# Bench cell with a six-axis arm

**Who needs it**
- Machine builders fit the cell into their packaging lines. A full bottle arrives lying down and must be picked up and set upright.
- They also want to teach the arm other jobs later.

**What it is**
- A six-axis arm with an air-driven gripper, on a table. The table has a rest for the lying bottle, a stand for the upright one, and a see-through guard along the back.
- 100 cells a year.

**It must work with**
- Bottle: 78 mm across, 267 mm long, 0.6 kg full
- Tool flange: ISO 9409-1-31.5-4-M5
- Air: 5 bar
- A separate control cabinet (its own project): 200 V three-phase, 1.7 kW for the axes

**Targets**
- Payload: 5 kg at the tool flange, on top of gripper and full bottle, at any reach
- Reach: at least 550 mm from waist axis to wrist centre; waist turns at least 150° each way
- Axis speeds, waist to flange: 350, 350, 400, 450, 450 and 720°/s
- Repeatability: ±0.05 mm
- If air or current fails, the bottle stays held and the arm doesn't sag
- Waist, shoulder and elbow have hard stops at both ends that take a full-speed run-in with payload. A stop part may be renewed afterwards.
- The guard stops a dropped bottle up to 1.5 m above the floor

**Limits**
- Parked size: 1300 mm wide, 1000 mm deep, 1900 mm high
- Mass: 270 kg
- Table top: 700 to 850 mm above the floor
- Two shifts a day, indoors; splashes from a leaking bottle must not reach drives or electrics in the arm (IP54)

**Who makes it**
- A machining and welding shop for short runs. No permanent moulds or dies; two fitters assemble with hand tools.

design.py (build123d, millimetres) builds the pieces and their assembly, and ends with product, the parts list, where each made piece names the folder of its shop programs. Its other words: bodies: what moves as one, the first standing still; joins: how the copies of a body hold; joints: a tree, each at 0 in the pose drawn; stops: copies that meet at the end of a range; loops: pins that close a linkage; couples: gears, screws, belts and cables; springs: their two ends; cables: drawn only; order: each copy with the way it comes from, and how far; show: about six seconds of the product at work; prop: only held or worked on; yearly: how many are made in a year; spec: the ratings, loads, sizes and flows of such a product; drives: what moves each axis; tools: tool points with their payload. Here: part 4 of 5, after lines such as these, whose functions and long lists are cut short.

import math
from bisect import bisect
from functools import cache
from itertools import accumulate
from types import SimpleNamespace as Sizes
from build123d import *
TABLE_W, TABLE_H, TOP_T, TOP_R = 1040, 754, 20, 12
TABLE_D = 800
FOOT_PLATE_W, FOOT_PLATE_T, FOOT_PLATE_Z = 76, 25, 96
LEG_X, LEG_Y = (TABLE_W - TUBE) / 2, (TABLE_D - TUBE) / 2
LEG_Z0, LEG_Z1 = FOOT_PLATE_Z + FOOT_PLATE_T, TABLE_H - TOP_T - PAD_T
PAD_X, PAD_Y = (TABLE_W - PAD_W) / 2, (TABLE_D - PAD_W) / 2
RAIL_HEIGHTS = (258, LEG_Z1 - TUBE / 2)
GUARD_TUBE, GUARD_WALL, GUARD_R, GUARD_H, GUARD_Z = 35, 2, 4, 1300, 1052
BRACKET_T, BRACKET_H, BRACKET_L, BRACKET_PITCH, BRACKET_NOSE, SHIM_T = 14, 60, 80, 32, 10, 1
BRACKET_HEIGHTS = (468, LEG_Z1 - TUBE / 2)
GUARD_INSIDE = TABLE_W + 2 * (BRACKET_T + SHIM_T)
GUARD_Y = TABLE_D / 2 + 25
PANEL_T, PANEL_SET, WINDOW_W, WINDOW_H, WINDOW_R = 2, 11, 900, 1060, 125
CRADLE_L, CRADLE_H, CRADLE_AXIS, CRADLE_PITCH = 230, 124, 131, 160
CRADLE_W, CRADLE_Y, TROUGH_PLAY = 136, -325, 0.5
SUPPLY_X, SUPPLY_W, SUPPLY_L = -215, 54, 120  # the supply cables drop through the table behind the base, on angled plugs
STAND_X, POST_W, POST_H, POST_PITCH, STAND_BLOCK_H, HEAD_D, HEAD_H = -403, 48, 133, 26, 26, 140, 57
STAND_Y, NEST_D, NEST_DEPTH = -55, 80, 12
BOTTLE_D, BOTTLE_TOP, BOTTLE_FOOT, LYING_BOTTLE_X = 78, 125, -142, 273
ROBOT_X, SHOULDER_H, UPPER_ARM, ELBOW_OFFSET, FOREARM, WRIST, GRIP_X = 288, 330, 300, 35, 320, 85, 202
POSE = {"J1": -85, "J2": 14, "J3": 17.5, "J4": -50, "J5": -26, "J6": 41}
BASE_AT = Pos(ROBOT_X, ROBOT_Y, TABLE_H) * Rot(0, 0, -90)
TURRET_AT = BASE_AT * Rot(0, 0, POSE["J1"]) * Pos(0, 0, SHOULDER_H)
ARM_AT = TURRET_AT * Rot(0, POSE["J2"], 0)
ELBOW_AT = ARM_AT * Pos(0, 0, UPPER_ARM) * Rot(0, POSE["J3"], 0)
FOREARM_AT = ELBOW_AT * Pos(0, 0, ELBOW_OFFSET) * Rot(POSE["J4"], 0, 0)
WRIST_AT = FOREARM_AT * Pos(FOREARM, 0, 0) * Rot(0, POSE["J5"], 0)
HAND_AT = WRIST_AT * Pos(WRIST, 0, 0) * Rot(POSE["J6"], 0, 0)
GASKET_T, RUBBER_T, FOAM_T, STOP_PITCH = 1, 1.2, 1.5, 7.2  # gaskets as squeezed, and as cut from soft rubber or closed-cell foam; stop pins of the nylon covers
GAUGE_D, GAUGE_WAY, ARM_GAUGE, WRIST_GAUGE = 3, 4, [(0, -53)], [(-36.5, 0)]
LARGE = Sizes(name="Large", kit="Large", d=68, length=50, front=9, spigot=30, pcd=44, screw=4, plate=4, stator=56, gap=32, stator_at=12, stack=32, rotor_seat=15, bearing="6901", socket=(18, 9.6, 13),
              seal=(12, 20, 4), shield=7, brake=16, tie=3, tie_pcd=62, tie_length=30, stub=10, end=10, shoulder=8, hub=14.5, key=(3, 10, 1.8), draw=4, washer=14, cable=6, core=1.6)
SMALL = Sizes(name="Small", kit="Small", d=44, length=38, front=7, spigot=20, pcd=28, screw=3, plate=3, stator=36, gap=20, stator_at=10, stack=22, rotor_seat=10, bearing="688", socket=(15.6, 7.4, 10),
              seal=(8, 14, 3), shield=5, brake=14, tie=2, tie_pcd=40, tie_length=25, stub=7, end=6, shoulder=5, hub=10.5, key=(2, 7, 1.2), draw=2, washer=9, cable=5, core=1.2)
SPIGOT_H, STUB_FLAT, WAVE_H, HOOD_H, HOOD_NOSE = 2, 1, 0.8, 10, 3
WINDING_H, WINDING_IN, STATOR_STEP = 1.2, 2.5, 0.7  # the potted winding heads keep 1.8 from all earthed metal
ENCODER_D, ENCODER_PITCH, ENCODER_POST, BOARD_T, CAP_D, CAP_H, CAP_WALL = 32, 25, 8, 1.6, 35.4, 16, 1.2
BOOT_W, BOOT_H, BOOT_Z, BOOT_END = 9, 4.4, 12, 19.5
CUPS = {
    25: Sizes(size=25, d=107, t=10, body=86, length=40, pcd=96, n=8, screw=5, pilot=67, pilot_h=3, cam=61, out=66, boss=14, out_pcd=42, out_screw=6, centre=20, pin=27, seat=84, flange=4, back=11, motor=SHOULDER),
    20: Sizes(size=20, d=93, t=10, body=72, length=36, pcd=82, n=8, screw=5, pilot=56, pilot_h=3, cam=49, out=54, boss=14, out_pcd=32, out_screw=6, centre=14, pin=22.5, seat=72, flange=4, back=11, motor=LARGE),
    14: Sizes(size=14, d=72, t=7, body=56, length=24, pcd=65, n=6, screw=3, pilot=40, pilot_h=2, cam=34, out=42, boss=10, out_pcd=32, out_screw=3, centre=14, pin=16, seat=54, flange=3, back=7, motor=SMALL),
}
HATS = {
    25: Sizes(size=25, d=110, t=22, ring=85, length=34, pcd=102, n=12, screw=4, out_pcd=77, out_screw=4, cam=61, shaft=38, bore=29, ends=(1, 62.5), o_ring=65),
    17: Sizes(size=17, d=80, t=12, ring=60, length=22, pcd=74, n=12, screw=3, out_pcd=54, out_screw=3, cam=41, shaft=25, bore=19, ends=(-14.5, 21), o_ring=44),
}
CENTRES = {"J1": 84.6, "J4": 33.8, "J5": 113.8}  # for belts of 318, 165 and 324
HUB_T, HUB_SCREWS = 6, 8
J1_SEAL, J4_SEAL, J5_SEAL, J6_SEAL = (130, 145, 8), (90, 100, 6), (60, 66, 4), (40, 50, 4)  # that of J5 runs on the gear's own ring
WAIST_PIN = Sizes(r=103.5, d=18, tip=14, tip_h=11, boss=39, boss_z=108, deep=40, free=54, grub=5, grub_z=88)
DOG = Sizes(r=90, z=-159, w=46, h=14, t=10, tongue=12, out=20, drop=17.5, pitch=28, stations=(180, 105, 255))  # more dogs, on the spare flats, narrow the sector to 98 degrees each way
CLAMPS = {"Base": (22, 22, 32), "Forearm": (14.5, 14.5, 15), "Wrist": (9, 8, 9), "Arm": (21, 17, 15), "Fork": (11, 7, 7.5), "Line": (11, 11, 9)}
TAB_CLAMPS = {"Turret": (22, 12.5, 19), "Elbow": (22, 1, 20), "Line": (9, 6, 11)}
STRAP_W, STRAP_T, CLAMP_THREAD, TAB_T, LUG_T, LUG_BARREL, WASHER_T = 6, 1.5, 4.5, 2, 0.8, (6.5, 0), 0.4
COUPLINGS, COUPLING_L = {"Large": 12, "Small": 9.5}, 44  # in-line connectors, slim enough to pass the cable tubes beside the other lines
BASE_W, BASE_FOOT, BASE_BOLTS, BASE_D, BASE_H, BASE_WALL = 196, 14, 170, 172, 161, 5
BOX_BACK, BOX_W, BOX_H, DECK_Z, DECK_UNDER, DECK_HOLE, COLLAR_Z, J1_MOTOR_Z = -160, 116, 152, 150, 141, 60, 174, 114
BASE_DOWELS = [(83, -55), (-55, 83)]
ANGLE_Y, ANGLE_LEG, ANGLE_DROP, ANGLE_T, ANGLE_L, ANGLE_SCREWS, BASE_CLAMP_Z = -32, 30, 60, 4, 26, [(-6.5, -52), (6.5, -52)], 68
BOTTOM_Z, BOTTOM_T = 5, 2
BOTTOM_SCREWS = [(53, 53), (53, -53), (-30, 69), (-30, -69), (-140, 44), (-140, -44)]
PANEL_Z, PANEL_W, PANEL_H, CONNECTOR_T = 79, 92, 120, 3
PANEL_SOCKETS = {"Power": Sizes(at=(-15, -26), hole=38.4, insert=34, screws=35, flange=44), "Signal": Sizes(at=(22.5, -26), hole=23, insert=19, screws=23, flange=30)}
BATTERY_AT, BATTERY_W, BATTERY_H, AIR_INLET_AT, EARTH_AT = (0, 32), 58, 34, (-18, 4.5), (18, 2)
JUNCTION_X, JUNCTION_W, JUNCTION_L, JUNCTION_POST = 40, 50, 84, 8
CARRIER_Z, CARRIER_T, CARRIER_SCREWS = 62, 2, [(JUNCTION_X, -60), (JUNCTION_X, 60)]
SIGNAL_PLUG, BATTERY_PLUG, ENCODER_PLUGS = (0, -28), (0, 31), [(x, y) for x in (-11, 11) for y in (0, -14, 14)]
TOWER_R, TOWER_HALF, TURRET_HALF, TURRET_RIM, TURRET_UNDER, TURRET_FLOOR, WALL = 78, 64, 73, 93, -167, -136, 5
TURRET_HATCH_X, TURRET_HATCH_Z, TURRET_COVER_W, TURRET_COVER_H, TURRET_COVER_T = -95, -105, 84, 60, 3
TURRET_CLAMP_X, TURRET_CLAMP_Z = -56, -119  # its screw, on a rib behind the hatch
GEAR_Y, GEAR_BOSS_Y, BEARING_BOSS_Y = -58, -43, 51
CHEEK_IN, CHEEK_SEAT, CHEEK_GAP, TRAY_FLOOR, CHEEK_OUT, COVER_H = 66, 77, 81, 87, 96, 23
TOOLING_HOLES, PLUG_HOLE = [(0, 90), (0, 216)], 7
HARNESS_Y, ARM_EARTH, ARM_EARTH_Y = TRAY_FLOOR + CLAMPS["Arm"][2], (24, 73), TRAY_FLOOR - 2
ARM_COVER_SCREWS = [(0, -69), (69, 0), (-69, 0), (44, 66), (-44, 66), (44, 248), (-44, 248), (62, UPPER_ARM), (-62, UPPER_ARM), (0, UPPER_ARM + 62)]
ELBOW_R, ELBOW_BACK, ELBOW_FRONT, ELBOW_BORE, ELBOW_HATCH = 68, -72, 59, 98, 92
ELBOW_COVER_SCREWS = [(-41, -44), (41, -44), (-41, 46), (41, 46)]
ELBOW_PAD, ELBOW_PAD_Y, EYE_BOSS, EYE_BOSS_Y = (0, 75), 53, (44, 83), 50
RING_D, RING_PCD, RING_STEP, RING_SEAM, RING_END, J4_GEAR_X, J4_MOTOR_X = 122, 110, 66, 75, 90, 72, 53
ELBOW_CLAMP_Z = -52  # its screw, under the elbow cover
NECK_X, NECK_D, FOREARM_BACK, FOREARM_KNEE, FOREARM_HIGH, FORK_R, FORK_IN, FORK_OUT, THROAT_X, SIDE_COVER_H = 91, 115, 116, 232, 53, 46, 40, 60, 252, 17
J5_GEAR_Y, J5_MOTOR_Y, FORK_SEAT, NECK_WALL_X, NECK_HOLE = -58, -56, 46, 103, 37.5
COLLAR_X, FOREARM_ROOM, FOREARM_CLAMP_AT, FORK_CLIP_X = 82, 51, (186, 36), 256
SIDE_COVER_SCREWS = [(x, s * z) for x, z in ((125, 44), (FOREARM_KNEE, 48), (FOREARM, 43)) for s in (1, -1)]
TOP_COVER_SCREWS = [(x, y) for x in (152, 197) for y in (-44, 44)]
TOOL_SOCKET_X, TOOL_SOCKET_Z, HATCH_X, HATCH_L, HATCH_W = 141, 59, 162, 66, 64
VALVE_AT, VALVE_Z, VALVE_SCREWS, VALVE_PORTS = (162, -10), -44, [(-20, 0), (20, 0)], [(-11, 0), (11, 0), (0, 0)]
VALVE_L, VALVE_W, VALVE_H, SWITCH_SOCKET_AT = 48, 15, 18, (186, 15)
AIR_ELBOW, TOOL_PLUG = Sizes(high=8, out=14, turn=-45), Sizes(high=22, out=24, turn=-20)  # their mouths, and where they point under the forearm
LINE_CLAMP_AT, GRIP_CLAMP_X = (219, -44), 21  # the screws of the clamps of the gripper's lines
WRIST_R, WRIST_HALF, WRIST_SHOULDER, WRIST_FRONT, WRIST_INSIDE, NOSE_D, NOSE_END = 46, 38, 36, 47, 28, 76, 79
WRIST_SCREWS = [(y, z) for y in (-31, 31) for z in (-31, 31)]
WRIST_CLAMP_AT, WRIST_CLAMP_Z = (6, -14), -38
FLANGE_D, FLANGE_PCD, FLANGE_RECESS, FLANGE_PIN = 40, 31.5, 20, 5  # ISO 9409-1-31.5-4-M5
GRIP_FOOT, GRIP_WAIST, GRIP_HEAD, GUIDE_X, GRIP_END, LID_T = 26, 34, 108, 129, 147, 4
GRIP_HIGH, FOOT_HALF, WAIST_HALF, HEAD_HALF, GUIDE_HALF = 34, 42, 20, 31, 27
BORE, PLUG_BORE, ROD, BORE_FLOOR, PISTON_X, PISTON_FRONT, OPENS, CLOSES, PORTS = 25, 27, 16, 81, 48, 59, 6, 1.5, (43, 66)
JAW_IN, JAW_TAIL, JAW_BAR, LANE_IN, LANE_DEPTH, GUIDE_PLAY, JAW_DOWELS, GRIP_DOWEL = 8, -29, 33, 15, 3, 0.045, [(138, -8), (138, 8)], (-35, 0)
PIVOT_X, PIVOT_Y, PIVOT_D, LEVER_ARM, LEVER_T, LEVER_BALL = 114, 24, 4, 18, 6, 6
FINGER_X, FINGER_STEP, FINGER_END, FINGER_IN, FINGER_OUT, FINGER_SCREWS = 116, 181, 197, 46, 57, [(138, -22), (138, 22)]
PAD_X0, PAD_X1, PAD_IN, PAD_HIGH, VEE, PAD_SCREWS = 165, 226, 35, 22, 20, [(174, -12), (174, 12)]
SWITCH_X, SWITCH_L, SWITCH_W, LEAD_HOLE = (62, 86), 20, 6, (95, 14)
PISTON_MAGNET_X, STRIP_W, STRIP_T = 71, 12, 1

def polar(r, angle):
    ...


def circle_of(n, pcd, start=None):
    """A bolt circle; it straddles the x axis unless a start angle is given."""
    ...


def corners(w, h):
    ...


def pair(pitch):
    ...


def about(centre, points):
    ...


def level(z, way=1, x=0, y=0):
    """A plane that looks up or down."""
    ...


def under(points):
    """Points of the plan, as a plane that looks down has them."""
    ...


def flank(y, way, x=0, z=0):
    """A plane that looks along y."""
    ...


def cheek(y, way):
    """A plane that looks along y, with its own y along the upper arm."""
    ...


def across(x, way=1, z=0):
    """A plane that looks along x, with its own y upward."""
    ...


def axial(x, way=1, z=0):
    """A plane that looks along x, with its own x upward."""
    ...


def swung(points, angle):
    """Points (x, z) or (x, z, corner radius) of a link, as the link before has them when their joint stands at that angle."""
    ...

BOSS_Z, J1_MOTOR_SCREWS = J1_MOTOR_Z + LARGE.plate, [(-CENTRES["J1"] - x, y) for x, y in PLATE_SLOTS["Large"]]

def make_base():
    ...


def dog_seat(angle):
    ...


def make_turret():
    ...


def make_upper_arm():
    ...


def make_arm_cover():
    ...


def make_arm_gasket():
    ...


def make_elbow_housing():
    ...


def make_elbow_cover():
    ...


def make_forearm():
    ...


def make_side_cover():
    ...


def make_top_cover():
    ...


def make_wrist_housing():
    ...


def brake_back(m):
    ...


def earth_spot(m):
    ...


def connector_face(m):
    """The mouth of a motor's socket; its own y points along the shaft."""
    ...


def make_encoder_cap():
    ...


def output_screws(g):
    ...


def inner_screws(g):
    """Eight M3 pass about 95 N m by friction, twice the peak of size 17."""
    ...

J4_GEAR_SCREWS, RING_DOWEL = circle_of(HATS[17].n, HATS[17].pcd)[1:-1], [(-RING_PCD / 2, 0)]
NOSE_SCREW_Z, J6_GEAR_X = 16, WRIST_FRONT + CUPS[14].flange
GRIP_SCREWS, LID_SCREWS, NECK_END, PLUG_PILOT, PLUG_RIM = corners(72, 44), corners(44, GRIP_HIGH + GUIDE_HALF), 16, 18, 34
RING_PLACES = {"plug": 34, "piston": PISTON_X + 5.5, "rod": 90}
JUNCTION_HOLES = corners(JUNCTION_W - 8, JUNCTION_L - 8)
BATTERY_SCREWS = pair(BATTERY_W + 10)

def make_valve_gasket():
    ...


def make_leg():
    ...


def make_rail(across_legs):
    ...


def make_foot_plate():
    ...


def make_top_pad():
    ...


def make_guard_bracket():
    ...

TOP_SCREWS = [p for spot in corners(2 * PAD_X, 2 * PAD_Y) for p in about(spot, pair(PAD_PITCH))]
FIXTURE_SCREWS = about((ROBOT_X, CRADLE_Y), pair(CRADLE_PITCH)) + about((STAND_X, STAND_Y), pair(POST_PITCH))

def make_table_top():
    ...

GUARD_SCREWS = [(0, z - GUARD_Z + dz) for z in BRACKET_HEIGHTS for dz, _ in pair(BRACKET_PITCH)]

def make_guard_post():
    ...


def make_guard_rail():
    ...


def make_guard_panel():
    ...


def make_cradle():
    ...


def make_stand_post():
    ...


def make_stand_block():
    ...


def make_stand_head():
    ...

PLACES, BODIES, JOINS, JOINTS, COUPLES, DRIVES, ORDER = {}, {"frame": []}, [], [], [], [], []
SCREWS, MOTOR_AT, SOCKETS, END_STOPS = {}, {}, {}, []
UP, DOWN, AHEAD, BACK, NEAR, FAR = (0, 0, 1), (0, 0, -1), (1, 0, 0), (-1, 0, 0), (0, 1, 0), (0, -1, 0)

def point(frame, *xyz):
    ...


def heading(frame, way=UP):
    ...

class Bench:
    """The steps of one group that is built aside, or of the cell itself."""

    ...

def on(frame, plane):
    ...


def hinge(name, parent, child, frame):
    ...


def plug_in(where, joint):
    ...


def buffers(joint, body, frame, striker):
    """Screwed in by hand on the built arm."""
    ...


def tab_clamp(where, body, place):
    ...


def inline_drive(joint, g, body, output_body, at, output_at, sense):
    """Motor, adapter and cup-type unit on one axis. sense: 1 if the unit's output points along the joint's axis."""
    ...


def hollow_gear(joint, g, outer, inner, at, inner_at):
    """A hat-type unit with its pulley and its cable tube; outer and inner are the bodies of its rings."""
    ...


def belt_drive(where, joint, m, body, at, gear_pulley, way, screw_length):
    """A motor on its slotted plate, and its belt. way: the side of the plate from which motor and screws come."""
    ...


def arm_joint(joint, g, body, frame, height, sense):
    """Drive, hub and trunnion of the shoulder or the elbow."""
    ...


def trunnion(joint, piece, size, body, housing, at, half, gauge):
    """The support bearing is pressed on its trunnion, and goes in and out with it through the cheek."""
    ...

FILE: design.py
def lay_table():
    bench, legs, rails = Bench("table frame"), {}, {}
    leg = lambda i, j, way, *welded: bench.put("Leg", "frame", Pos(i * LEG_X, j * LEG_Y, (LEG_Z0 + LEG_Z1) / 2), way, 100, ("weld", *welded))
    cross = lambda i, z, way, *welded: bench.put("Cross rail", "frame", Plane((i * LEG_X, 0, z), UP, NEAR).location, way, 100, ("weld", *welded))
    legs[-1, -1] = leg(-1, -1, UP)
    legs[-1, 1] = leg(-1, 1, NEAR, *[cross(-1, z, UP, legs[-1, -1]) for z in RAIL_HEIGHTS])
    for j in (-1, 1):
        rails[j] = [bench.put("Long rail", "frame", on(Pos(0, j * LEG_Y, 0), axial(0, 1, z)), UP, 100, ("weld", legs[-1, j])) for z in RAIL_HEIGHTS]
        legs[1, j] = leg(1, j, AHEAD, *rails[j])
    for z in RAIL_HEIGHTS:
        cross(1, z, NEAR, legs[1, -1], legs[1, 1])
    for (i, j), name in legs.items():
        bench.put("Foot plate", "frame", Pos(i * LEG_X, j * LEG_Y, FOOT_PLATE_Z), DOWN, join=("weld", name))
        bench.put("Top pad", "frame", Pos(i * PAD_X, j * PAD_Y, LEG_Z1), join=("weld", name))
    for i in (-1, 1):
        for z in BRACKET_HEIGHTS:
            bench.put("Guard bracket", "frame", on(Pos(0, GUARD_Y, 0), axial(i * (TABLE_W + BRACKET_T) / 2, 1, z)), (0, 0, i), join=("weld", legs[i, 1]))
    bench.put_each("Lock nut", "frame", Pos(0, 0, FOOT_PLATE_Z - 14.8), corners(2 * LEG_X, 2 * LEG_Y), DOWN)
    bench.put_each("Levelling foot", "frame", Pos(0, 0, 0), corners(2 * LEG_X, 2 * LEG_Y), DOWN, 80)
    top = Pos(0, 0, TABLE_H)
    CELL.take(bench, top)
    plate = CELL.put("Table top", "frame", top)
    CELL.screws(8, 30, "frame", top, TOP_SCREWS, "countersunk")
    CELL.put("Table grommet", "frame", BASE_AT * Pos(SUPPLY_X, 0, 0), join=("press", plate))
    for piece, spot in zip(("Base dowel", "Diamond pin"), BASE_DOWELS):
        CELL.put(piece, "frame", BASE_AT * Pos(*spot, -12) * Rot(0, 0, -45), join=("press", plate))


PANEL_AT = on(BASE_AT, across(BOX_BACK - CONNECTOR_T, -1, PANEL_Z))
CARRIER_AT = on(BASE_AT, level(CARRIER_Z, -1, JUNCTION_X))
JUNCTION_AT = CARRIER_AT * Pos(0, 0, JUNCTION_POST) * Rot(0, 0, 180)
BASE_EARTH_AT = on(PANEL_AT, level(-CONNECTOR_T, -1, *EARTH_AT))
BOND_LUGS = [BASE_EARTH_AT * Pos(0, 0, LUG_T) * Rot(0, 0, 180), on(ARM_AT, cheek(ARM_EARTH_Y, 1)) * Pos(*ARM_EARTH) * Rot(0, 0, 90)]
AIR_ELBOWS = [on(FOREARM_AT, level(1 - FOREARM_HIGH, -1, *spot)) * Rot(0, 0, -AIR_ELBOW.turn) for spot in about(VALVE_AT, VALVE_PORTS[:2])]
TOOL_PLUG_AT = on(FOREARM_AT, level(-FOREARM_HIGH, -1, *SWITCH_SOCKET_AT)) * Rot(0, 0, -TOOL_PLUG.turn)
# Every line whose end can't pass the cable tubes parts at an in-line connector: that of J2 in the base, the others between the clips under the near arm cover.
BASE_COUPLING_Z, TRAY_COUPLINGS = 28, {"J3 power": (-22, -5), "J4 power": (21, -5), "J5 power": (-13, 2), "J6 power": (13, 2), "tool": (5, 9.5)}
BASE_COUPLING = on(BASE_AT * Pos(0, 47, 0), across(-42, 1, BASE_COUPLING_Z))


def tray_coupling(name):
    x, y = TRAY_COUPLINGS[name]
    return ARM_AT * Pos(x, HARNESS_Y + y, sum(z for _, z in TOOLING_HOLES) / 2)


def lay_waist():
    g, bench = HATS[25], Bench("waist")
    at = on(TURRET_AT, level(DECK_Z + g.length - SHOULDER_H, -1))
    hinge("J1", "frame", "turret", BASE_AT * Pos(0, 0, DECK_Z + g.length - g.t / 2))
    turret = bench.put("Turret", "turret", TURRET_AT)
    gear = hollow_gear("J1", g, "turret", "frame", at, on(BASE_AT, level(DECK_Z + g.length, -1)))
    bench.take(gear, at, travel=50)
    bench.screws(g.screw, 30, "turret", at * Pos(0, 0, g.t), circle_of(g.n, g.pcd))
    bench.put("J1 lip seal", "turret", TURRET_AT * Pos(0, 0, TURRET_UNDER), DOWN, join=("press", turret))
    foot = Bench("base set")
    base = foot.put("Base", "frame", BASE_AT)
    foot.put("J1 wear sleeve", "frame", BASE_AT * Pos(0, 0, BASE_H), join=("glue", base))
    bench.take(foot, BASE_AT, DOWN, 80)
    bench.screws(g.out_screw, 20, "frame", on(BASE_AT, level(DECK_UNDER, -1)), inner_screws(g), travel=170)
    belt_drive(bench, "J1", LARGE, "frame", BASE_AT * Pos(-CENTRES["J1"], 0, J1_MOTOR_Z) * Rot(0, 0, 180), gear.pulley, DOWN, 14)
    bench.by_way_of(BASE_AT, (10, 10, 0), (0, 0, -100))
    hanger = Bench("base clamp set")
    side = BASE_AT * Rot(0, 0, -90)
    hanger.put("Clamp angle", "frame", on(side, flank(0, 1, -ANGLE_Y, BOSS_Z)))
    hanger.put("Base clamp", "frame", on(side, across(-ANGLE_Y, -1, BASE_CLAMP_Z)))
    hanger.screws(4, 8, "frame", on(side, across(ANGLE_T - ANGLE_Y, 1, BASE_CLAMP_Z)), travel=50)
    bench.take(hanger, BASE_AT, DOWN)
    bench.screws(5, 14, "frame", on(BASE_AT, level(BOSS_Z - ANGLE_T, -1)), under(ANGLE_SCREWS), travel=140)
    junction = Bench("junction set")
    carrier = junction.put("Board carrier", "frame", CARRIER_AT)
    junction.put_each("Standoff", "frame", CARRIER_AT, JUNCTION_HOLES, DOWN, 20, ("press", carrier))  # self-clinching; their heads, sunk in the plate, aren't drawn
    junction.put("Junction board", "frame", JUNCTION_AT)
    junction.screws(3, 6, "frame", JUNCTION_AT * Pos(0, 0, BOARD_T), JUNCTION_HOLES)
    bench.take(junction, BASE_AT)
    bench.by_way_of(BASE_AT, (0, 0, -10), (-20, 0, 0), (0, 0, -80))
    bench.screws(4, 8, "frame", on(BASE_AT, level(CARRIER_Z - CARRIER_T, -1)), CARRIER_SCREWS, travel=80)
    bench.put("Large coupling", "frame", BASE_COUPLING, FAR)
    bench.put("Bottom plate", "frame", BASE_AT * Pos(0, 0, BOTTOM_Z - BOTTOM_T), DOWN, 30)
    bench.screws(4, 8, "frame", on(BASE_AT, level(BOTTOM_Z - BOTTOM_T, -1)), under(BOTTOM_SCREWS), "button")
    panel = Bench("connector plate set")
    panel.put("Connector plate", "frame", PANEL_AT * Pos(0, 0, -CONNECTOR_T))
    for name, s in PANEL_SOCKETS.items():
        panel.put(f"{name} socket", "frame", PANEL_AT * Pos(*s.at))
        panel.screws(3, 6, "frame", PANEL_AT * Pos(*s.at, 2), corners(s.screws, s.screws))
    panel.put("Battery box", "frame", PANEL_AT * Pos(*BATTERY_AT))
    panel.screws(3, 6, "frame", PANEL_AT * Pos(*BATTERY_AT, 2), BATTERY_SCREWS)
    panel.put("Air union", "frame", PANEL_AT * Pos(*AIR_INLET_AT))
    panel.put("Air union nut", "frame", on(PANEL_AT, level(-CONNECTOR_T, -1, *AIR_INLET_AT)))
    panel.put("Earth screw", "frame", PANEL_AT * Pos(*EARTH_AT))
    panel.put("Earth lug", "frame", BASE_EARTH_AT)
    panel.put("Earth lug", "frame", BOND_LUGS[0])
    panel.put("Earth nut", "frame", BASE_EARTH_AT * Pos(0, 0, 2 * LUG_T))
    bench.put("Connector gasket", "frame", PANEL_AT * Pos(0, 0, -CONNECTOR_T - GASKET_T))
    bench.take(panel, PANEL_AT, travel=50)
    bench.screws(4, 8, "frame", PANEL_AT, corners(PANEL_W - 10, PANEL_H - 10), "button")
    CELL.take(bench, BASE_AT, travel=50)
    for way in (1, -1):
        CELL.screws(10, 30, "frame", BASE_AT * Pos(0, way * BASE_BOLTS / 2, BASE_FOOT), pair(BASE_BOLTS))
        CELL.by_way_of(BASE_AT, (0, 0, 45), (0, way * 100, 0))


def lay_upper_arm():
    hinge("J2", "turret", "upper arm", on(TURRET_AT, flank(0, 1)))
    hinge("J3", "upper arm", "elbow", on(ELBOW_AT, flank(0, 1)))
    CELL.put("Upper arm", "upper arm", ARM_AT, travel=200)
    arm_joint("J2", CUPS[25], "turret", TURRET_AT, 0, -1)
    CELL.by_way_of(TURRET_AT, (-7.5, 0, -7.5), (8, 0, -8), (0, 0, -49.5), (-110, 0, 0))
    tab_clamp("Turret", "turret", on(TURRET_AT, across(TURRET_CLAMP_X, -1, TURRET_CLAMP_Z)))
    hatch = on(TURRET_AT, across(TURRET_HATCH_X, -1, TURRET_HATCH_Z))
    CELL.put("Turret gasket", "turret", hatch * Pos(0, 0, -GASKET_T))
    CELL.put("Turret cover", "turret", hatch)
    CELL.screws(4, 8, "turret", hatch * Pos(0, 0, TURRET_COVER_T), corners(TURRET_COVER_W - 10, TURRET_COVER_H - 10), "button")
    bench = Bench("elbow set")
    elbow = bench.put("Elbow housing", "elbow", ELBOW_AT)
    bench.dowels("elbow", on(ELBOW_AT, axial(ELBOW_FRONT, 1, ELBOW_OFFSET)), RING_DOWEL, elbow)
    for way in (1, -1):
        bench.screws(6, 6, "elbow", on(ELBOW_AT, flank(way * EYE_BOSS_Y, way, *EYE_BOSS)), head="button")
    CELL.take(bench, ARM_AT, travel=180)
    arm_joint("J3", CUPS[20], "elbow", ELBOW_AT, UPPER_ARM, 1)


def lay_forearm():
    g, axis, bench = HATS[17], on(ELBOW_AT, axial(0, 1, ELBOW_OFFSET)), Bench("J4 drive")
    at = axis * Pos(0, 0, J4_GEAR_X)
    hinge("J4", "elbow", "forearm", at)
    bench.put("Bulkhead", "elbow", axis)
    gear = hollow_gear("J4", g, "elbow", "forearm", at, on(FOREARM_AT, axial(J4_GEAR_X)))
    belt_drive(bench, "J4", SMALL, "elbow", axis * Pos(CENTRES["J4"], 0, J4_MOTOR_X), gear.pulley, DOWN, 10)
    bench.take(gear, at, travel=50)
    bench.screws(g.screw, 20, "elbow", at * Pos(0, 0, g.t), J4_GEAR_SCREWS)
    CELL.take(bench, axis, travel=100)
    ring = CELL.put("Seal ring", "elbow", axis)
    CELL.screws(4, 35, "elbow", axis * Pos(0, 0, RING_END - 4.5), circle_of(6, RING_PCD))
    CELL.put("J4 lip seal", "elbow", axis * Pos(0, 0, RING_END - J4_SEAL[2]), join=("press", ring))
    bench = Bench("forearm set")
    forearm = bench.put("Forearm", "forearm", FOREARM_AT)
    bench.put("J4 wear sleeve", "forearm", on(FOREARM_AT, axial(NECK_X, -1)), join=("glue", forearm))
    CELL.take(bench, FOREARM_AT, AHEAD, 60)
    CELL.screws(g.out_screw, 16, "forearm", on(FOREARM_AT, axial(NECK_WALL_X)), inner_screws(g), travel=290)
    CELL.put_each("Hole plug", "forearm", on(FOREARM_AT, axial(THROAT_X - 1)), inner_screws(g), travel=130, join=("press", forearm))
    CELL.put("Tool socket", "forearm", on(FOREARM_AT, level(-FOREARM_HIGH, -1, *SWITCH_SOCKET_AT)))
    CELL.put("Socket nut", "forearm", FOREARM_AT * Pos(*SWITCH_SOCKET_AT, WALL - FOREARM_HIGH))
    CELL.by_way_of(FOREARM_AT, (0, 0, 30), (0, 70, 0))
    CELL.put("Valve gasket", "forearm", FOREARM_AT * Pos(*VALVE_AT, VALVE_Z), travel=110)
    CELL.put("Valve", "forearm", FOREARM_AT * Pos(*VALVE_AT, VALVE_Z + GASKET_T), travel=110)
    below = on(FOREARM_AT, level(-FOREARM_HIGH, -1, *VALVE_AT))
    CELL.screws(3, 12, "forearm", below * Pos(0, 0, -3), VALVE_SCREWS)
    CELL.put("Silencer", "forearm", below * Pos(*VALVE_PORTS[2], -1), travel=20)
    for place in AIR_ELBOWS:
        CELL.put("Air elbow", "forearm", place, travel=20)
    CELL.put("Forearm clamp", "forearm", FOREARM_AT * Pos(*FOREARM_CLAMP_AT, WALL - FOREARM_HIGH) * Rot(0, 0, 90))
    CELL.by_way_of(FOREARM_AT, (0, 0, 30), (0, 60, 0))
    CELL.screws(4, 8, "forearm", on(FOREARM_AT, level(-FOREARM_HIGH, -1, *FOREARM_CLAMP_AT)), head="button")


def lay_wrist():
    hat, cup = HATS[17], CUPS[14]
    fork = FOREARM_AT * Pos(FOREARM, 0, 0)
    at = on(fork, flank(J5_GEAR_Y, 1)) * Rot(0, 0, 90)
    hinge("J5", "forearm", "wrist", on(fork, flank(0, 1)))
    hinge("J6", "wrist", "hand", on(WRIST_AT, axial(J6_GEAR_X + cup.length)))
    bench = Bench("wrist set")
    bench.put("Wrist housing", "wrist", WRIST_AT)
    bench.screws(3, 6, "wrist", on(WRIST_AT, across(WRIST_SHOULDER)), WRIST_SCREWS)
    CELL.take(bench, WRIST_AT, AHEAD, 110)
    CELL.put("J5 lip seal", "forearm", at * Pos(0, 0, hat.t + 0.5), DOWN, join=("press", "Forearm-1"))
    gear = hollow_gear("J5", hat, "forearm", "wrist", at, on(WRIST_AT, flank(J5_GEAR_Y, 1)))
    CELL.take(gear, at, DOWN, 50)
    CELL.screws(hat.screw, 18, "forearm", on(at, level(0, -1)), circle_of(hat.n, hat.pcd))
    CELL.screws(hat.out_screw, 16, "wrist", on(WRIST_AT, flank(-WRIST_INSIDE, 1)), inner_screws(hat), travel=110)
    CELL.put("Wrist clamp", "wrist", WRIST_AT * Pos(*WRIST_CLAMP_AT, WRIST_CLAMP_Z) * Rot(0, 0, 90))
    CELL.by_way_of(WRIST_AT, (0, 0, 30), (0, 110, 0))
    CELL.screws(4, 8, "wrist", on(WRIST_AT, level(WRIST_CLAMP_Z - 4, -1, *WRIST_CLAMP_AT)), head="button")
    trunnion("J5", "Wrist trunnion", "6810", "forearm", "wrist", on(fork, flank(0, 1)), WRIST_HALF, (*WRIST_GAUGE[0], FORK_SEAT + HUB_T))
    CELL.screws(hat.screw, 12, "forearm", on(fork, flank(FORK_SEAT + HUB_T, 1)), circle_of(6, hat.pcd))
    belt_drive(CELL, "J5", SMALL, "forearm", on(fork, flank(J5_MOTOR_Y, -1, -CENTRES["J5"])) * Rot(0, 0, 180), gear.pulley, UP, 8)
    CELL.by_way_of(FOREARM_AT, (-8, 0, 8), (0, 0, 70))
    at, out = on(WRIST_AT, axial(J6_GEAR_X)), on(HAND_AT, axial(J6_GEAR_X - WRIST))
    inline_drive("J6", cup, "wrist", "hand", at, out, 1)
    nose = CELL.put("Wrist nose", "wrist", at)
    CELL.screws(cup.screw, 25, "wrist", at * Pos(0, 0, NOSE_SCREW_Z), circle_of(cup.n, cup.pcd, 0))
    plug_in(CELL, "J6")
    CELL.put("Fork clip", "forearm", on(FOREARM_AT, flank(FORK_OUT, 1, FORK_CLIP_X)) * Rot(0, 0, 90), join=("press", "Forearm-1"))
    CELL.put("J6 lip seal", "wrist", on(WRIST_AT, axial(NOSE_END - J6_SEAL[2])), join=("press", nose))
    CELL.put("Tool flange", "hand", out)
    CELL.screws(cup.out_screw, 12, "hand", on(HAND_AT, axial(-4)), output_screws(cup))


def lay_stops():
    buffers("J2", "turret", TURRET_AT, "Upper arm-1")
    buffers("J3", "upper arm", ARM_AT, "Elbow housing-1")
    buffers("J5", "forearm", FOREARM_AT, "Wrist nose-1")
    p, flat = WAIST_PIN, on(TURRET_AT, dog_seat(DOG.stations[0]))
    dog = CELL.put("Waist dog", "turret", flat)
    CELL.screws(8, 20, "turret", flat * Pos(0, 0, DOG.t), pair(DOG.pitch), "button")
    pin = CELL.put("Waist stop pin", "frame", BASE_AT * Pos(p.r, 0, p.boss_z))
    CELL.by_way_of(BASE_AT, (0, 0, p.deep + 5), (60, 0, 0))
    CELL.put("Waist set screw", "frame", on(BASE_AT, across(p.r + (p.d - 1) / 2 + 8, 1, p.grub_z)), travel=20)
    swing = 180 - math.degrees(math.asin((p.tip + DOG.tongue) / 2 / p.r))
    END_STOPS.extend({"joint": "J1", "at": round(angle - POSE["J1"], 2), "between": [dog, pin]} for angle in (-swing, swing))


def lay_covers():
    tab_clamp("Elbow", "elbow", on(ELBOW_AT, across(ELBOW_BACK, -1, ELBOW_CLAMP_Z)))
    CELL.put("Earth lug", "upper arm", BOND_LUGS[1])
    CELL.put("Earth screw", "upper arm", BOND_LUGS[1] * Pos(0, 0, LUG_T))
    for name in TRAY_COUPLINGS:
        CELL.put("Large coupling" if name == "J3 power" else "Small coupling", "upper arm", tray_coupling(name), NEAR)
    for way in (1, -1):
        face = on(ARM_AT, cheek(CHEEK_OUT, way))
        CELL.put_each("Harness clip" if way > 0 else "Hole plug", "upper arm", on(ARM_AT, cheek(TRAY_FLOOR, way)), TOOLING_HOLES, join=("press", "Upper arm-1"))
        CELL.put("Arm gasket", "upper arm", face)
        CELL.put("Arm cover", "upper arm", face * Pos(0, 0, GASKET_T))
        CELL.put_each("Toothed washer", "upper arm", face * Pos(0, 0, GASKET_T + 3), ARM_COVER_SCREWS, travel=40)
        CELL.screws(3, 10, "upper arm", face * Pos(0, 0, GASKET_T + 3 + WASHER_T), ARM_COVER_SCREWS, travel=40)
        face = on(FOREARM_AT, flank(way * FORK_OUT, way))
        CELL.put("Side gasket", "forearm", face)
        CELL.put("Side cover", "forearm", face * Pos(0, 0, GASKET_T))
        CELL.screws(3, 10, "forearm", face * Pos(0, 0, GASKET_T + 4), SIDE_COVER_SCREWS)
    face = on(ELBOW_AT, across(ELBOW_BACK, -1))
    CELL.put("Elbow gasket", "elbow", face)
    CELL.put("Elbow cover", "elbow", ELBOW_AT, BACK)
    CELL.screws(3, 12, "elbow", face * Pos(0, 0, GASKET_T + 5), ELBOW_COVER_SCREWS, travel=40)
    face, bench = FOREARM_AT * Pos(0, 0, FOREARM_HIGH), Bench("top cover set")
    bench.put("Top cover", "forearm", FOREARM_AT)
    bench.put("Tool socket", "forearm", FOREARM_AT * Pos(TOOL_SOCKET_X, 0, TOOL_SOCKET_Z))
    bench.put("Socket nut", "forearm", face * Pos(TOOL_SOCKET_X, 0, GASKET_T - 6), DOWN)
    CELL.put("Top gasket", "forearm", face)
    CELL.take(bench, face, travel=40)
    CELL.screws(3, 16, "forearm", face * Pos(0, 0, GASKET_T + 9), TOP_COVER_SCREWS)


LOOPS, SPRINGS = [], []


def lay_gripper():
    axis, bench, rod, end = on(HAND_AT, axial(0)), Bench("gripper"), Bench("piston set"), Bench("plug set")
    foot = Bench("adapter set")
    adapter = foot.put("Gripper adapter", "hand", HAND_AT)
    foot.put("Flange dowel", "hand", axis * Pos(FLANGE_PCD / 2, 0, -5), DOWN, join=("press", adapter))
    foot.dowels("hand", on(HAND_AT, across(GRIP_FOOT)), [GRIP_DOWEL], adapter)
    CELL.take(foot, axis, travel=30)
    CELL.screws(5, 20, "hand", axis * Pos(0, 0, GRIP_FOOT - 14), circle_of(4, FLANGE_PCD))
    body = bench.put("Gripper body", "hand", HAND_AT)
    spring = bench.put("Closing spring", "hand", axis * Pos(0, 0, PISTON_FRONT), DOWN)
    SPRINGS.append({"copy": spring, "from": ["hand", point(HAND_AT, BORE_FLOOR, 0, 0)], "to": ["piston", point(HAND_AT, PISTON_FRONT, 0, 0)]})
    piston = rod.put("Piston", "piston", axis)
    rod.put("Piston magnet", "piston", axis * Pos(0, 0, PISTON_MAGNET_X - 1.5), DOWN, 35, ("glue", piston))
    rod.put("Piston O ring", "piston", axis * Pos(0, 0, RING_PLACES["piston"]), DOWN, 20)
    rod.put("Rod O ring", "piston", axis * Pos(0, 0, RING_PLACES["rod"]))
    bench.take(rod, axis, DOWN, 110)
    end.put("Cylinder plug", "hand", axis, join=("press", body))
    end.put("Plug O ring", "hand", axis * Pos(0, 0, RING_PLACES["plug"]), travel=20)
    bench.take(end, axis, DOWN, 40)
    JOINTS.append({"name": "grip", "type": "slide", "on": "hand", "moves": "piston", "at": point(HAND_AT, BORE_FLOOR, 0, 0), "axis": heading(axis), "range": [0, OPENS]})
    DRIVES.append({"joint": "grip", "by": [body, piston], "rated": 145, "peak": 170, "speed": 100, "brake": False})  # 25 bore, 16 rod, 5 bar
    sides = {"near": HAND_AT, "far": HAND_AT * Rot(180, 0, 0)}
    for side, frame in sides.items():
        lever, jaw, pivot = f"{side} lever", f"{side} jaw", frame * Pos(PIVOT_X, PIVOT_Y, 0)
        bench.put("Lever", lever, pivot, NEAR)
        bench.put("Pivot pin", "hand", HAND_AT * Pos(PIVOT_X, PIVOT_Y if side == "near" else -PIVOT_Y, -8.5), join=("press", body))
        hinge(lever, "hand", lever, pivot)
        JOINTS.append({"name": jaw, "type": "slide", "on": "hand", "moves": jaw, "at": point(frame, FINGER_SCREWS[0][0], PIVOT_Y, 0), "axis": heading(frame, NEAR)})
        LOOPS.append({"type": "slot", "between": ["piston", lever], "at": point(pivot, 0, -LEVER_ARM, 0), "axis": heading(frame), "along": heading(frame, NEAR)})
        LOOPS.append({"type": "slot", "between": [jaw, lever], "at": point(pivot, LEVER_ARM, 0, 0), "axis": heading(frame), "along": heading(frame, AHEAD)})
    bench.put_each("Air fitting", "hand", on(HAND_AT, flank(-WAIST_HALF, -1)), [(x, 0) for x in PORTS])
    for x, turn in zip(SWITCH_X, (180, 0)):  # tip to tip, for shut and open; each is set along the slot and wedged by a grub screw of its own, which isn't drawn
        bench.put("Piston switch", "hand", on(HAND_AT, flank(WAIST_HALF - 4, 1, x)) * Rot(0, 0, turn), join=("clamp", body))
    CELL.take(bench, axis, travel=40)
    CELL.screws(4, 16, "hand", on(HAND_AT, across(GRIP_WAIST)), GRIP_SCREWS, travel=135)
    for side, frame in sides.items():
        slide = Bench(f"{side} jaw set")
        slide.dowels(f"{side} jaw", on(frame, flank(FINGER_IN, 1)), JAW_DOWELS, slide.put("Jaw", f"{side} jaw", frame))
        CELL.take(slide, frame, AHEAD, 40)
    CELL.put("Gripper lid", "hand", on(HAND_AT, across(GRIP_END)))
    CELL.screws(3, 10, "hand", on(HAND_AT, across(GRIP_END + LID_T)), LID_SCREWS)
    for side, frame in sides.items():
        finger = Bench(f"{side} finger")
        finger.put("Finger", f"{side} jaw", frame)
        pad = finger.put("Finger pad", f"{side} jaw", frame, FAR)
        for angle in (VEE, -VEE):
            finger.put("Grip strip", f"{side} jaw", on(frame * Pos(GRIP_X, 0, 0) * Rot(0, 0, angle), flank(BOTTLE_D / 2, 1)), DOWN, 20, ("glue", pad))
        finger.screws(4, 12, f"{side} jaw", on(frame, flank(PAD_IN + 4.5, -1)), PAD_SCREWS)
        CELL.take(finger, frame, NEAR, 50)
        CELL.screws(5, 16, f"{side} jaw", on(frame, flank(FINGER_OUT - 5.5, 1)), FINGER_SCREWS)
        if side == "near":
            lay_bottle("held bottle", "hand", HAND_AT * Pos(GRIP_X, 0, 0), FAR)


def lay_lines():
    """What holds the gripper's hoses and cables: a plug and a clamp under the forearm, a guide on the axis of J5, and a clamp on the gripper."""
    CELL.put("Tool plug", "forearm", TOOL_PLUG_AT, travel=20)
    tab_clamp("Line", "forearm", on(FOREARM_AT, level(-FOREARM_HIGH, -1, *LINE_CLAMP_AT)) * Rot(0, 0, -90))
    CELL.put("Line guide", "forearm", on(FOREARM_AT, flank(-FORK_OUT - GASKET_T - SIDE_COVER_H, -1, FOREARM)) * Rot(0, 0, 90), join=("glue", "Side cover-2"))
    tab_clamp("Line", "hand", on(HAND_AT, flank(-FOOT_HALF, -1, GRIP_CLAMP_X, -TAB_CLAMPS["Line"][2])))


def lay_bottle(name, body, place, way):
    bench = Bench(name)
    bottle = bench.put("Bottle", body, place)
    bench.put("Bottle cap", body, place)
    CELL.take(bench, place, way, 100)
    return bottle


def lay_fixtures():
    below, stand = level(TABLE_H - TOP_T, -1).location, Pos(STAND_X, STAND_Y, TABLE_H)
    cradle = CELL.put("Cradle", "frame", Pos(ROBOT_X, CRADLE_Y, TABLE_H))
    CELL.put("Stand post", "frame", stand)
    CELL.screws(8, 40, "frame", below, under(FIXTURE_SCREWS), "countersunk")
    CELL.put("Stand block", "frame", stand * Pos(0, 0, POST_H))
    CELL.put("Stand head", "frame", stand * Pos(0, 0, POST_H + STAND_BLOCK_H))
    CELL.screws(8, 60, "frame", stand * Pos(0, 0, POST_H + STAND_BLOCK_H + 16), pair(POST_PITCH), travel=110)
    JOINS.append([lay_bottle("lying bottle", "frame", Pos(LYING_BOTTLE_X, CRADLE_Y, TABLE_H + CRADLE_AXIS) * Rot(0, -90, 0) * Rot(0, 0, 135), (-1, -1, 0)), cradle, "rests"])

def lay_guard():
    bench, centre = Bench("guard"), Pos(0, GUARD_Y, GUARD_Z)
    sides = [centre * Rot(0, 0, turn) * Pos((GUARD_INSIDE + GUARD_TUBE) / 2, 0, 0) for turn in (180, 0)]
    frame = [bench.put("Guard post", "frame", sides[0])]
    face = on(centre, flank(PANEL_SET, -1))
    panel = bench.put("Guard panel", "frame", face, AHEAD, join=("weld", frame[0]))  # the tubes are closed up round it
    frame += [bench.put("Guard rail", "frame", on(centre, axial(0, 1, way * (GUARD_H - GUARD_TUBE) / 2)), (way, 0, 0), join=("weld", frame[0], panel)) for way in (1, -1)]
    frame += [bench.put("Guard post", "frame", sides[1], AHEAD, join=("weld", *frame[1:], panel))]
    bench.put("Mesh", "frame", face, join=("weld", panel))
    CELL.take(bench, centre, NEAR, 60)
    for side, post in zip(sides, frame[::3]):
        for way in (1, -1):
            CELL.put("Tube cap", "frame", on(side, level(way * GUARD_H / 2, way)), join=("press", post))
        for z in BRACKET_HEIGHTS:
            CELL.put("Guard shim", "frame", on(side, axial(-GUARD_TUBE / 2, -1, z - GUARD_Z)), AHEAD, 80)
        CELL.screws(8, 16, "frame", on(side, across(GUARD_WALL - GUARD_TUBE / 2)), GUARD_SCREWS, travel=60)


CELL = Bench()
lay_table()
lay_fixtures()
lay_waist()
lay_upper_arm()
lay_forearm()
lay_wrist()
lay_covers()
lay_stops()
lay_gripper()
lay_lines()
lay_guard()


# ---------------------------------------------------------------- harness
FRAMES = {"frame": BASE_AT, "turret": TURRET_AT, "upper arm": ARM_AT, "elbow": ELBOW_AT, "forearm": FOREARM_AT, "wrist": WRIST_AT, "hand": HAND_AT}
ENCODER, SIGNAL, AIR, LEADS, SWITCH_CABLE = (3, "black plastic"), (3, "grey plastic"), (4, "blue plastic"), (1.5, "black plastic"), (2.6, "black plastic")
POWER, PHASE, EARTH, BEND, CABLES = "orange plastic", "red plastic", "green-yellow plastic", 3.2, []
# The cores lie loose in greased braided sleeves. Every line is clamped on both sides of each joint that it crosses, and a loop between the clamps shares out the twist.
# Laid straight at mid-range, they have 450 mm free at J1, 270 at J2, 290 at J3 (where they mostly bend), 520 at J4 and 330 at J5.
# Each cable's place in the bundle, across and through it.
LANES = {"air": (0, 0), "J5 power": (-4.6, 0), "J6 power": (4.6, 0), "J5 encoder": (-1.9, -3.1), "J6 encoder": (-1.9, 3.1), "valve +": (1.2, -2.6), "valve -": (2.6, -3.5), "tool": (1.9, 3.1),
         "J4 power": (6.1, -5), "J4 encoder": (1.9, -6.1), "J3 power": (-6.1, -5.4), "J3 encoder": (-1.6, -6.3), "J2 power": (0, 7.3), "J2 encoder": (5, 4.1), "earth": (-4.9, 3.9),
         "hose 1": (-2.1, 0), "hose 2": (2.1, 0), "switch 1": (0, -2.9), "switch 2": (0, 2.9)}


def way(body, *points, r=0):
    """Corners of a route; r: their radius, if it isn't the cable's own."""
    return [(body, (FRAMES[body] * Pos(*p)).position, r) for p in points]


def out_of(body, place, *runs):
    """Corners on the axis of a plug or a fitting."""
    return [(body, (place * Pos(0, 0, run)).position, 0) for run in runs]


def facing_arm(angle, *radii):
    """Corners between a motor and its support bearing, right opposite the upper arm: there the way through the trunnion is longest."""
    return [(x, BEARING_BOSS_Y - 11, z) for x, z in swung([(0, r) for r in radii], angle)]


# The bundle's middle line, from clamp to clamp. It loops round the turret's floor, the elbow's back and the forearm's near half.
LOOP_X, LOOP_Z, LOOP_START = TURRET_CLAMP_X - TAB_CLAMPS["Turret"][1], TURRET_CLAMP_Z + TAB_CLAMPS["Turret"][2], 55
ELBOW_LOOP, FOREARM_LOOP_Z = (ELBOW_BACK - TAB_CLAMPS["Elbow"][1], ELBOW_CLAMP_Z + TAB_CLAMPS["Elbow"][2]), WALL - FOREARM_HIGH + CLAMPS["Forearm"][2]
STAGES = {
    "base": way("frame", (0, 0, BASE_CLAMP_Z)),
    "turret": way("turret", *[(x, y, LOOP_Z) for x, y in ((0, 0), polar(56, LOOP_START), (70, 46), (70, -46), (LOOP_X, -46), (LOOP_X, 0))], r=25),
    "shoulder": way("turret", (LOOP_X, BEARING_BOSS_Y - 11, LOOP_Z), *facing_arm(POSE["J2"], -103, -32.5), r=24.3) + way("upper arm", (0, HARNESS_Y + 2, 31.5), (0, HARNESS_Y + 2, TOOLING_HOLES[0][1]), r=25),
    "arm": way("upper arm", (0, HARNESS_Y + 2, TOOLING_HOLES[1][1])),
    "elbow": way("upper arm", (0, HARNESS_Y + 2, UPPER_ARM - 31.5), r=25)
    + way("elbow", *facing_arm(-POSE["J3"], 32.5), (-21, 24, 72), (-62, 23, 33), (-97, 53, -3), (ELBOW_LOOP[0], 19, ELBOW_LOOP[1]), (ELBOW_LOOP[0], 0, ELBOW_LOOP[1]), r=25),
    "forearm": way("elbow", (ELBOW_LOOP[0], -35, ELBOW_LOOP[1]), (-34, -41, 73), (29, -31, 31), (36, 0, ELBOW_OFFSET), r=20)
    + way("forearm", (130, 0, 0), (160, FOREARM_CLAMP_AT[1], 30), (232, FOREARM_CLAMP_AT[1], 30), (232, FOREARM_CLAMP_AT[1], FOREARM_LOOP_Z), (*FOREARM_CLAMP_AT, FOREARM_LOOP_Z), r=20),
}
BUNDLE_AT = TURRET_AT * Pos(0, 0, BASE_CLAMP_Z - SHOULDER_H) * Rot(0, 0, LOOP_START)


def rise(name, z):
    """Where a cable turns up into the waist."""
    return out_of("frame", BUNDLE_AT * Pos(*LANES[name]), z - BASE_CLAMP_Z)


def lane(trunk, start, beyond):
    """The corners for one cable, which keeps its place in the bundle through every bend, and runs on that far beyond the last clamp."""
    corners_ = [(None, start.position, 0)]
    for (_, before, _), (body, here, r), after in zip(trunk, trunk[1:], trunk[2:] + [None]):
        arriving = (here - before).normalized()
        leaving = (after[1] - here).normalized() if after else arriving
        mitre, inward = arriving + leaving, leaving - arriving * arriving.dot(leaving)
        spot = corners_[-1][1] + arriving * ((here - corners_[-1][1]).dot(mitre) / arriving.dot(mitre) + beyond * (not after))
        corners_.append((body, spot, r - (spot - here).dot(inward.normalized()) if inward.length > 0.01 else 0))
    return corners_[1:]


def cable(kind, route):
    """A cable along straight runs, bent to a good three diameters at each corner."""
    d, spots = kind[0], [p for _, p, _ in route]
    runs = [(b - a).normalized() for a, b in zip(spots, spots[1:])]
    legs = [0, *((r or BEND * d) * math.tan(math.radians(a.get_angle(b)) / 2) for a, b, (_, _, r) in zip(runs, runs[1:], route[1:])), 0]
    through = [(route[0][0], spots[0], runs[0])]
    for k in range(1, len(route)):
        ends = [(route[k][0], spots[k] - runs[k - 1] * legs[k], runs[k - 1])] + [(route[k][0], spots[k] + run * legs[k], run) for run in runs[k:k + 1]]
        through += [end for end, last in zip(ends, through[-1:] + ends) if (end[1] - last[1]).length > 0.6]
    CABLES.append({"d": d, "finish": kind[1], "through": [[body, [round(v, 2) for v in p], [round(v, 4) for v in run]] for body, p, run in through]})


def plug(joint, kind, run):
    """The last straight run of a cable into a motor's power or encoder plug."""
    m, body, at = MOTOR_AT[joint]
    mouth = on(at, across(BOOT_END, 1, brake_back(m) - BOOT_Z)) if kind is ENCODER else on(on(at, connector_face(m)), flank(-m.socket[1] / 2, -1, z=HOOD_H / 2))
    return out_of(body, mouth, run, 0)


def behind(spot, *depths):
    return out_of("frame", on(PANEL_AT, level(0, -1, *spot)), *depths)


def board_plug(spot, run):
    return out_of("frame", JUNCTION_AT * Pos(*spot), BOARD_T, run)


def motor_leads(joint):
    """From a motor's socket to its brake, its earth screw, its three phases and its thermal protector."""
    m, body, at = MOTOR_AT[joint]
    r, inside, z0, z1, core = m.d / 2, m.stator / 2 + 0.1, m.socket[1] / 2 - m.length, brake_back(m) + 7, m.core
    spots = lambda *points: [(body, (at * Pos(*p)).position, 0) for p in points]
    for y in (-5, 5):
        cable(LEADS, spots((r + 5.2, y, -m.length), (r + 5.2, y, z1), (r - 0.5, y, z1)))
    x, y = earth_spot(m)
    cable((core, EARTH), spots((inside, 4, z0), (x + 2.5, y - 1.6, SPIGOT_H + 1.4 - m.length)))
    for k in range(-2, 3):
        y, z = (core + 0.2) * k, 1 - m.stator_at - m.stack
        cable((core if k < 1 else 0.9, PHASE), spots((inside, y, z), (inside - WINDING_IN - 0.3, y, z)))


# For each cable: the last clamp that it shares with the bundle, its run beyond that, its own corners, and its last run into a motor's plug.
# Those of J6 slide through the fork's clip, bow round the axis of J5, and loop through the wrist's clamp under their motor.
FORK_LANE, WRIST_LANE = FORK_OUT + CLAMPS["Fork"][2], WRIST_CLAMP_AT[1]
TAILS = {
    "J2 power": ("turret", 24, way("turret", (-50, 26, -66)), 24),
    "J2 encoder": ("turret", 14, way("turret", (-45, 36, -60)), 18),
    "earth": ("shoulder", 13, way("upper arm", (-ARM_EARTH[0], HARNESS_Y + 7, 103)), 9),
    "J3 power": ("elbow", 25, way("elbow", (-83, -16, 28), (-87, 60, -8)), 17),
    "J3 encoder": ("elbow", 20, way("elbow", (-51, -32, -18), (-29, 9, -36)), 38),
    "J4 power": ("elbow", 31, way("elbow", (-66, -33, 10), (-64, -18, 23)), 33),
    "J4 encoder": ("elbow", 16, way("elbow", (-71, 3, 14), (-14, 18, 32)), 4),
    "J5 power": ("forearm", 30, way("forearm", (157, 0, -8)), 19),
    "J5 encoder": ("forearm", 8, way("forearm", (185, 37, 19)), 13),
    "J6 power": ("forearm", 21, way("forearm", (165, 18, 10), (165, FORK_LANE, 16), (216, FORK_LANE, 31), (231, FORK_LANE, -2), (279, FORK_LANE, -2), (328, FORK_LANE, 15), (321, 37, -20))
                 + way("wrist", (9, 20, -20), (44, WRIST_LANE - 1.5, -31), (-34, WRIST_LANE - 1.5, -27), (-15, 24, -31)), 20),
    "J6 encoder": ("forearm", 4, way("forearm", (166, 58, -1), (165, FORK_LANE - 4, 13), (224, FORK_LANE - 4, 20), (242, FORK_LANE, 2.5), (261, FORK_LANE, 2.5), (307, FORK_LANE, 38), (324, 55, 9))
                   + way("wrist", (9, 22, -27), (22, WRIST_LANE + 2.5, -30), (-20, WRIST_LANE + 2.5, -27), (-17, 29, -15)), 10),
    "tool": ("forearm", 18, way("forearm", (132, -6, -22), (TOOL_SOCKET_X, -2, 34)), 0),
    "air": ("forearm", 18, way("forearm", (174, 46, 1), (*VALVE_AT, -8)), 0),
    "valve +": ("forearm", 10, way("forearm", (166, 36, -18), (VALVE_AT[0] + 16, VALVE_AT[1] - 1, -16)), 0),
    "valve -": ("forearm", 10, way("forearm", (152, 13, -22), (VALVE_AT[0] + 16, VALVE_AT[1] + 1, -18)), 0),
}


def loom(kind, name, start, end):
    """A line from the base along the bundle; one that has an in-line connector is two finished cables."""
    last, beyond, own, _ = TAILS[name]
    stages = list(STAGES)[:list(STAGES).index(last) + 1]
    shared = lane([corner for stage in stages for corner in STAGES[stage]], BUNDLE_AT * Pos(*LANES[name]), beyond)
    if name in TRAY_COUPLINGS:
        clip, place, half = len(STAGES["turret"] + STAGES["shoulder"]), tray_coupling(name), COUPLING_L / 2
        fan = [("upper arm", spot + Vector(heading(ARM_AT)) * run, 0) for (_, spot, _), run in zip(shared[clip - 1:], (9, -9))]
        cable(kind, start + shared[:clip] + fan[:1] + out_of("upper arm", place, -half - 7, -half))
        start, shared = out_of("upper arm", place, half, half + 7) + fan[1:], shared[clip:]
    cable(kind, start + shared + own + end)


def lay_harness():
    u, v = PANEL_SOCKETS["Power"].at
    for k, joint in enumerate(POSE):
        dy, dz, power = (k % 2 - 0.5) * 6.4, (k // 2 - 1) * 6.4, (MOTOR_AT[joint][0].cable, POWER)
        z, drop = PANEL_Z + v + dz, 24 + 2 * k
        head = behind((u - dy, v + dz), 12, 22) + way("frame", (-112, 44 + dy, z))
        if joint == "J1":
            cable(power, head + plug(joint, power, 28))
            cable(ENCODER, board_plug(ENCODER_PLUGS[k], 40) + way("frame", (-30, 24, 16)) + plug(joint, ENCODER, 10))
        else:
            start = head + way("frame", (-40, 46 + dy, z - 12)) + rise(f"{joint} power", z - 12)
            if joint == "J2":
                cable(power, head + out_of("frame", BASE_COUPLING, -COUPLING_L / 2 - 8, -COUPLING_L / 2))
                start = out_of("frame", BASE_COUPLING, COUPLING_L / 2, COUPLING_L / 2 + 26) + rise("J2 power", BASE_COUPLING_Z)
            loom(power, f"{joint} power", start, plug(joint, power, TAILS[f"{joint} power"][3]))
            loom(ENCODER, f"{joint} encoder", board_plug(ENCODER_PLUGS[k], drop) + rise(f"{joint} encoder", CARRIER_Z - JUNCTION_POST - drop), plug(joint, ENCODER, TAILS[f"{joint} encoder"][3]))
        motor_leads(joint)
    earth, barrels = (2.5, EARTH), [lug * Pos(*LUG_BARREL, 7) for lug in (BASE_EARTH_AT, *BOND_LUGS)]
    cable(earth, behind((u + 10.5, v + 10), 12, 24) + out_of("frame", barrels[0], 14, 0))
    loom(earth, "earth", out_of("frame", barrels[1], 0, 18) + way("frame", (-120, -46, 76), (-60, -46, 56)) + rise("earth", 56), out_of("upper arm", barrels[2], TAILS["earth"][3], 0))
    (u, v), (x, y), top = PANEL_SOCKETS["Signal"].at, VALVE_AT, VALVE_Z + GASKET_T + VALVE_H
    low = PANEL_Z + v - 10
    signal = lambda dz: behind((u, v + dz), 12, 22) + way("frame", (-112, -42, PANEL_Z + v + dz), (-60, -42, low + dz))
    for k, name in enumerate(("valve +", "valve -")):
        loom(LEADS, name, signal(1 + 2 * k) + rise(name, low + 1 + 2 * k), way("forearm", (x + 16, y - 1 + 2 * k, top)))
    loom(SIGNAL, "tool", signal(6) + rise("tool", low + 6), way("forearm", (TOOL_SOCKET_X, -2, TOOL_SOCKET_Z - 12)))
    cable((6, "grey plastic"), signal(-4) + way("frame", (-15, -36, 18)) + board_plug(SIGNAL_PLUG, 36)[::-1])
    loom(AIR, "air", behind(AIR_INLET_AT, 14, 30) + way("frame", (-126, -42, 66), (-60, -42, 52)) + rise("air", 52), way("forearm", (x, y, top)))
    z = PANEL_Z + BATTERY_AT[1] - 8
    cable(SIGNAL, behind((-18, BATTERY_AT[1] - 8), 24, 30) + way("frame", (-112, 46, z), (-40, 48, z), (14, 56, 50), (24, 46, 24)) + board_plug(BATTERY_PLUG, 30)[::-1])
    cable(SIGNAL, way("forearm", (TOOL_SOCKET_X, 2, TOOL_SOCKET_Z - 12), (TOOL_SOCKET_X, 2, 34), (177, 27, 18), (*SWITCH_SOCKET_AT, -30), (*SWITCH_SOCKET_AT, 12 - FOREARM_HIGH)))


def lay_gripper_lines():
    """Two hoses and the switches' cables, on the far side. Between guide and gripper they are one coil, which gives about 830 mm for J5 and a turn of J6 each way."""
    (_, high, reach), guide = TAB_CLAMPS["Line"], -FORK_OUT - GASKET_T - SIDE_COVER_H - CLAMPS["Line"][2]
    x, y, z, side = LINE_CLAMP_AT[0] + reach, LINE_CLAMP_AT[1], -FOREARM_HIGH - high, -FOOT_HALF - high
    coil = way("hand", *[(2.5 * k - 62, *about((-138, -12), [polar(30, 135 + 90 * k)])[0]) for k in range(18)], r=18)
    trunk = way("forearm", (x, y, z), (x, guide, z), (x + 20, guide, 0), (FOREARM + 24, guide, 0), r=18) + coil + way("hand", (-8, side, 0), (GRIP_CLAMP_X, side, 0), r=18)
    mouth = on(FOREARM_AT, flank(y, -1, x, z))
    for k, (port, switch) in enumerate(zip(PORTS, SWITCH_X)):
        start = mouth * Pos(*LANES[f"hose {k + 1}"])
        cable(AIR, out_of("forearm", on(AIR_ELBOWS[k], across(AIR_ELBOW.out, 1, AIR_ELBOW.high)), 0, 14 - 8 * k) + out_of("forearm", start, -17 - 4 * k)
              + lane(trunk, start, port - GRIP_CLAMP_X) + way("hand", (port, -WAIST_HALF - 12, 0)))
        start, hole = mouth * Pos(*LANES[f"switch {k + 1}"]), LEAD_HOLE[0] + 1.7 - 3.4 * k
        cable(SWITCH_CABLE, out_of("forearm", on(TOOL_PLUG_AT, across(TOOL_PLUG.out, 1, TOOL_PLUG.high + 1.5 - 3 * k)), 0, 6) + out_of("forearm", start, -14) + lane(trunk, start, 9)
              + way("hand", (50, side - 3 + 3 * k, LEAD_HOLE[1]), (hole, side - 3 + 3 * k, LEAD_HOLE[1]), (hole, WAIST_HALF + 9 - 3 * k, LEAD_HOLE[1]), (switch, WAIST_HALF + 1, 1)))


lay_harness()
lay_gripper_lines()


def move_to(*angles):
    return {joint: round(angle - POSE[joint], 1) for joint, angle in zip(POSE, angles)}


OVER_STAND, ON_STAND, OVER_CRADLE = move_to(-80.5, 31.1, 9.3, -10.3, -40.9, 7.9), move_to(-80.5, 38.1, 11, -8.9, -49.4, 5.8), move_to(-2, 21, -1, 0, 70, 88)
SHOW = [{"move": OVER_STAND, "seconds": 0.9}, {"move": ON_STAND, "seconds": 0.5}, {"move": {"grip": OPENS}, "seconds": 0.3}, {"move": {"grip": 0}, "seconds": 0.3}, {"move": OVER_STAND, "seconds": 0.5},
        {"move": move_to(-40, -15, 5, 60, 30, -60), "seconds": 1.2}, {"move": OVER_CRADLE, "seconds": 1.3}, {"move": move_to(-25, 0, 0, 0, 45, 60), "seconds": 0.6}, {"move": move_to(*POSE.values()), "seconds": 0.9}]


def copies(piece, shape):
    return [place * shape for place in PLACES[piece]]


if __name__ == "__main__":
    assembly = Compound(children=[
        *copies("Leg", make_leg()),  # Leg
        *copies("Long rail", make_rail(TABLE_W)),  # Long rail
        *copies("Cross rail", make_rail(TABLE_D)),  # Cross rail
        *copies("Foot plate", make_foot_plate()),  # Foot plate
        *copies("Top pad", make_top_pad()),  # Top pad
        *copies("Guard bracket", make_guard_bracket()),  # Guard bracket
        *copies("Table top", make_table_top()),  # Table top
        *copies("Guard post", make_guard_post()),  # Guard post
        *copies("Guard rail", make_guard_rail()),  # Guard rail
        *copies("Guard panel", make_guard_panel()),  # Guard panel
        *copies("Cradle", make_cradle()),  # Cradle
        *copies("Stand post", make_stand_post()),  # Stand post
        *copies("Stand block", make_stand_block()),  # Stand block
        *copies("Stand head", make_stand_head()),  # Stand head
        *copies("Base", make_base()),  # Base
        *copies("Turret", make_turret()),  # Turret
        *copies("Upper arm", make_upper_arm()),  # Upper arm
        *copies("Arm cover", make_arm_cover()),  # Arm cover
        *copies("Elbow housing", make_elbow_housing()),  # Elbow housing
        *copies("Forearm", make_forearm()),  # Forearm
        *copies("Wrist housing", make_wrist_housing()),  # Wrist housing
        *copies("Elbow cover", make_elbow_cover()),  # Elbow cover
        *copies("Side cover", make_side_cover()),  # Side cover
        *copies("Top cover", make_top_cover()),  # Top cover
        *copies("Encoder cap", make_encoder_cap()),  # Encoder cap
        *copies("Arm gasket", make_arm_gasket()),  # Arm gasket
        *copies("Valve gasket", make_valve_gasket()),  # Valve gasket
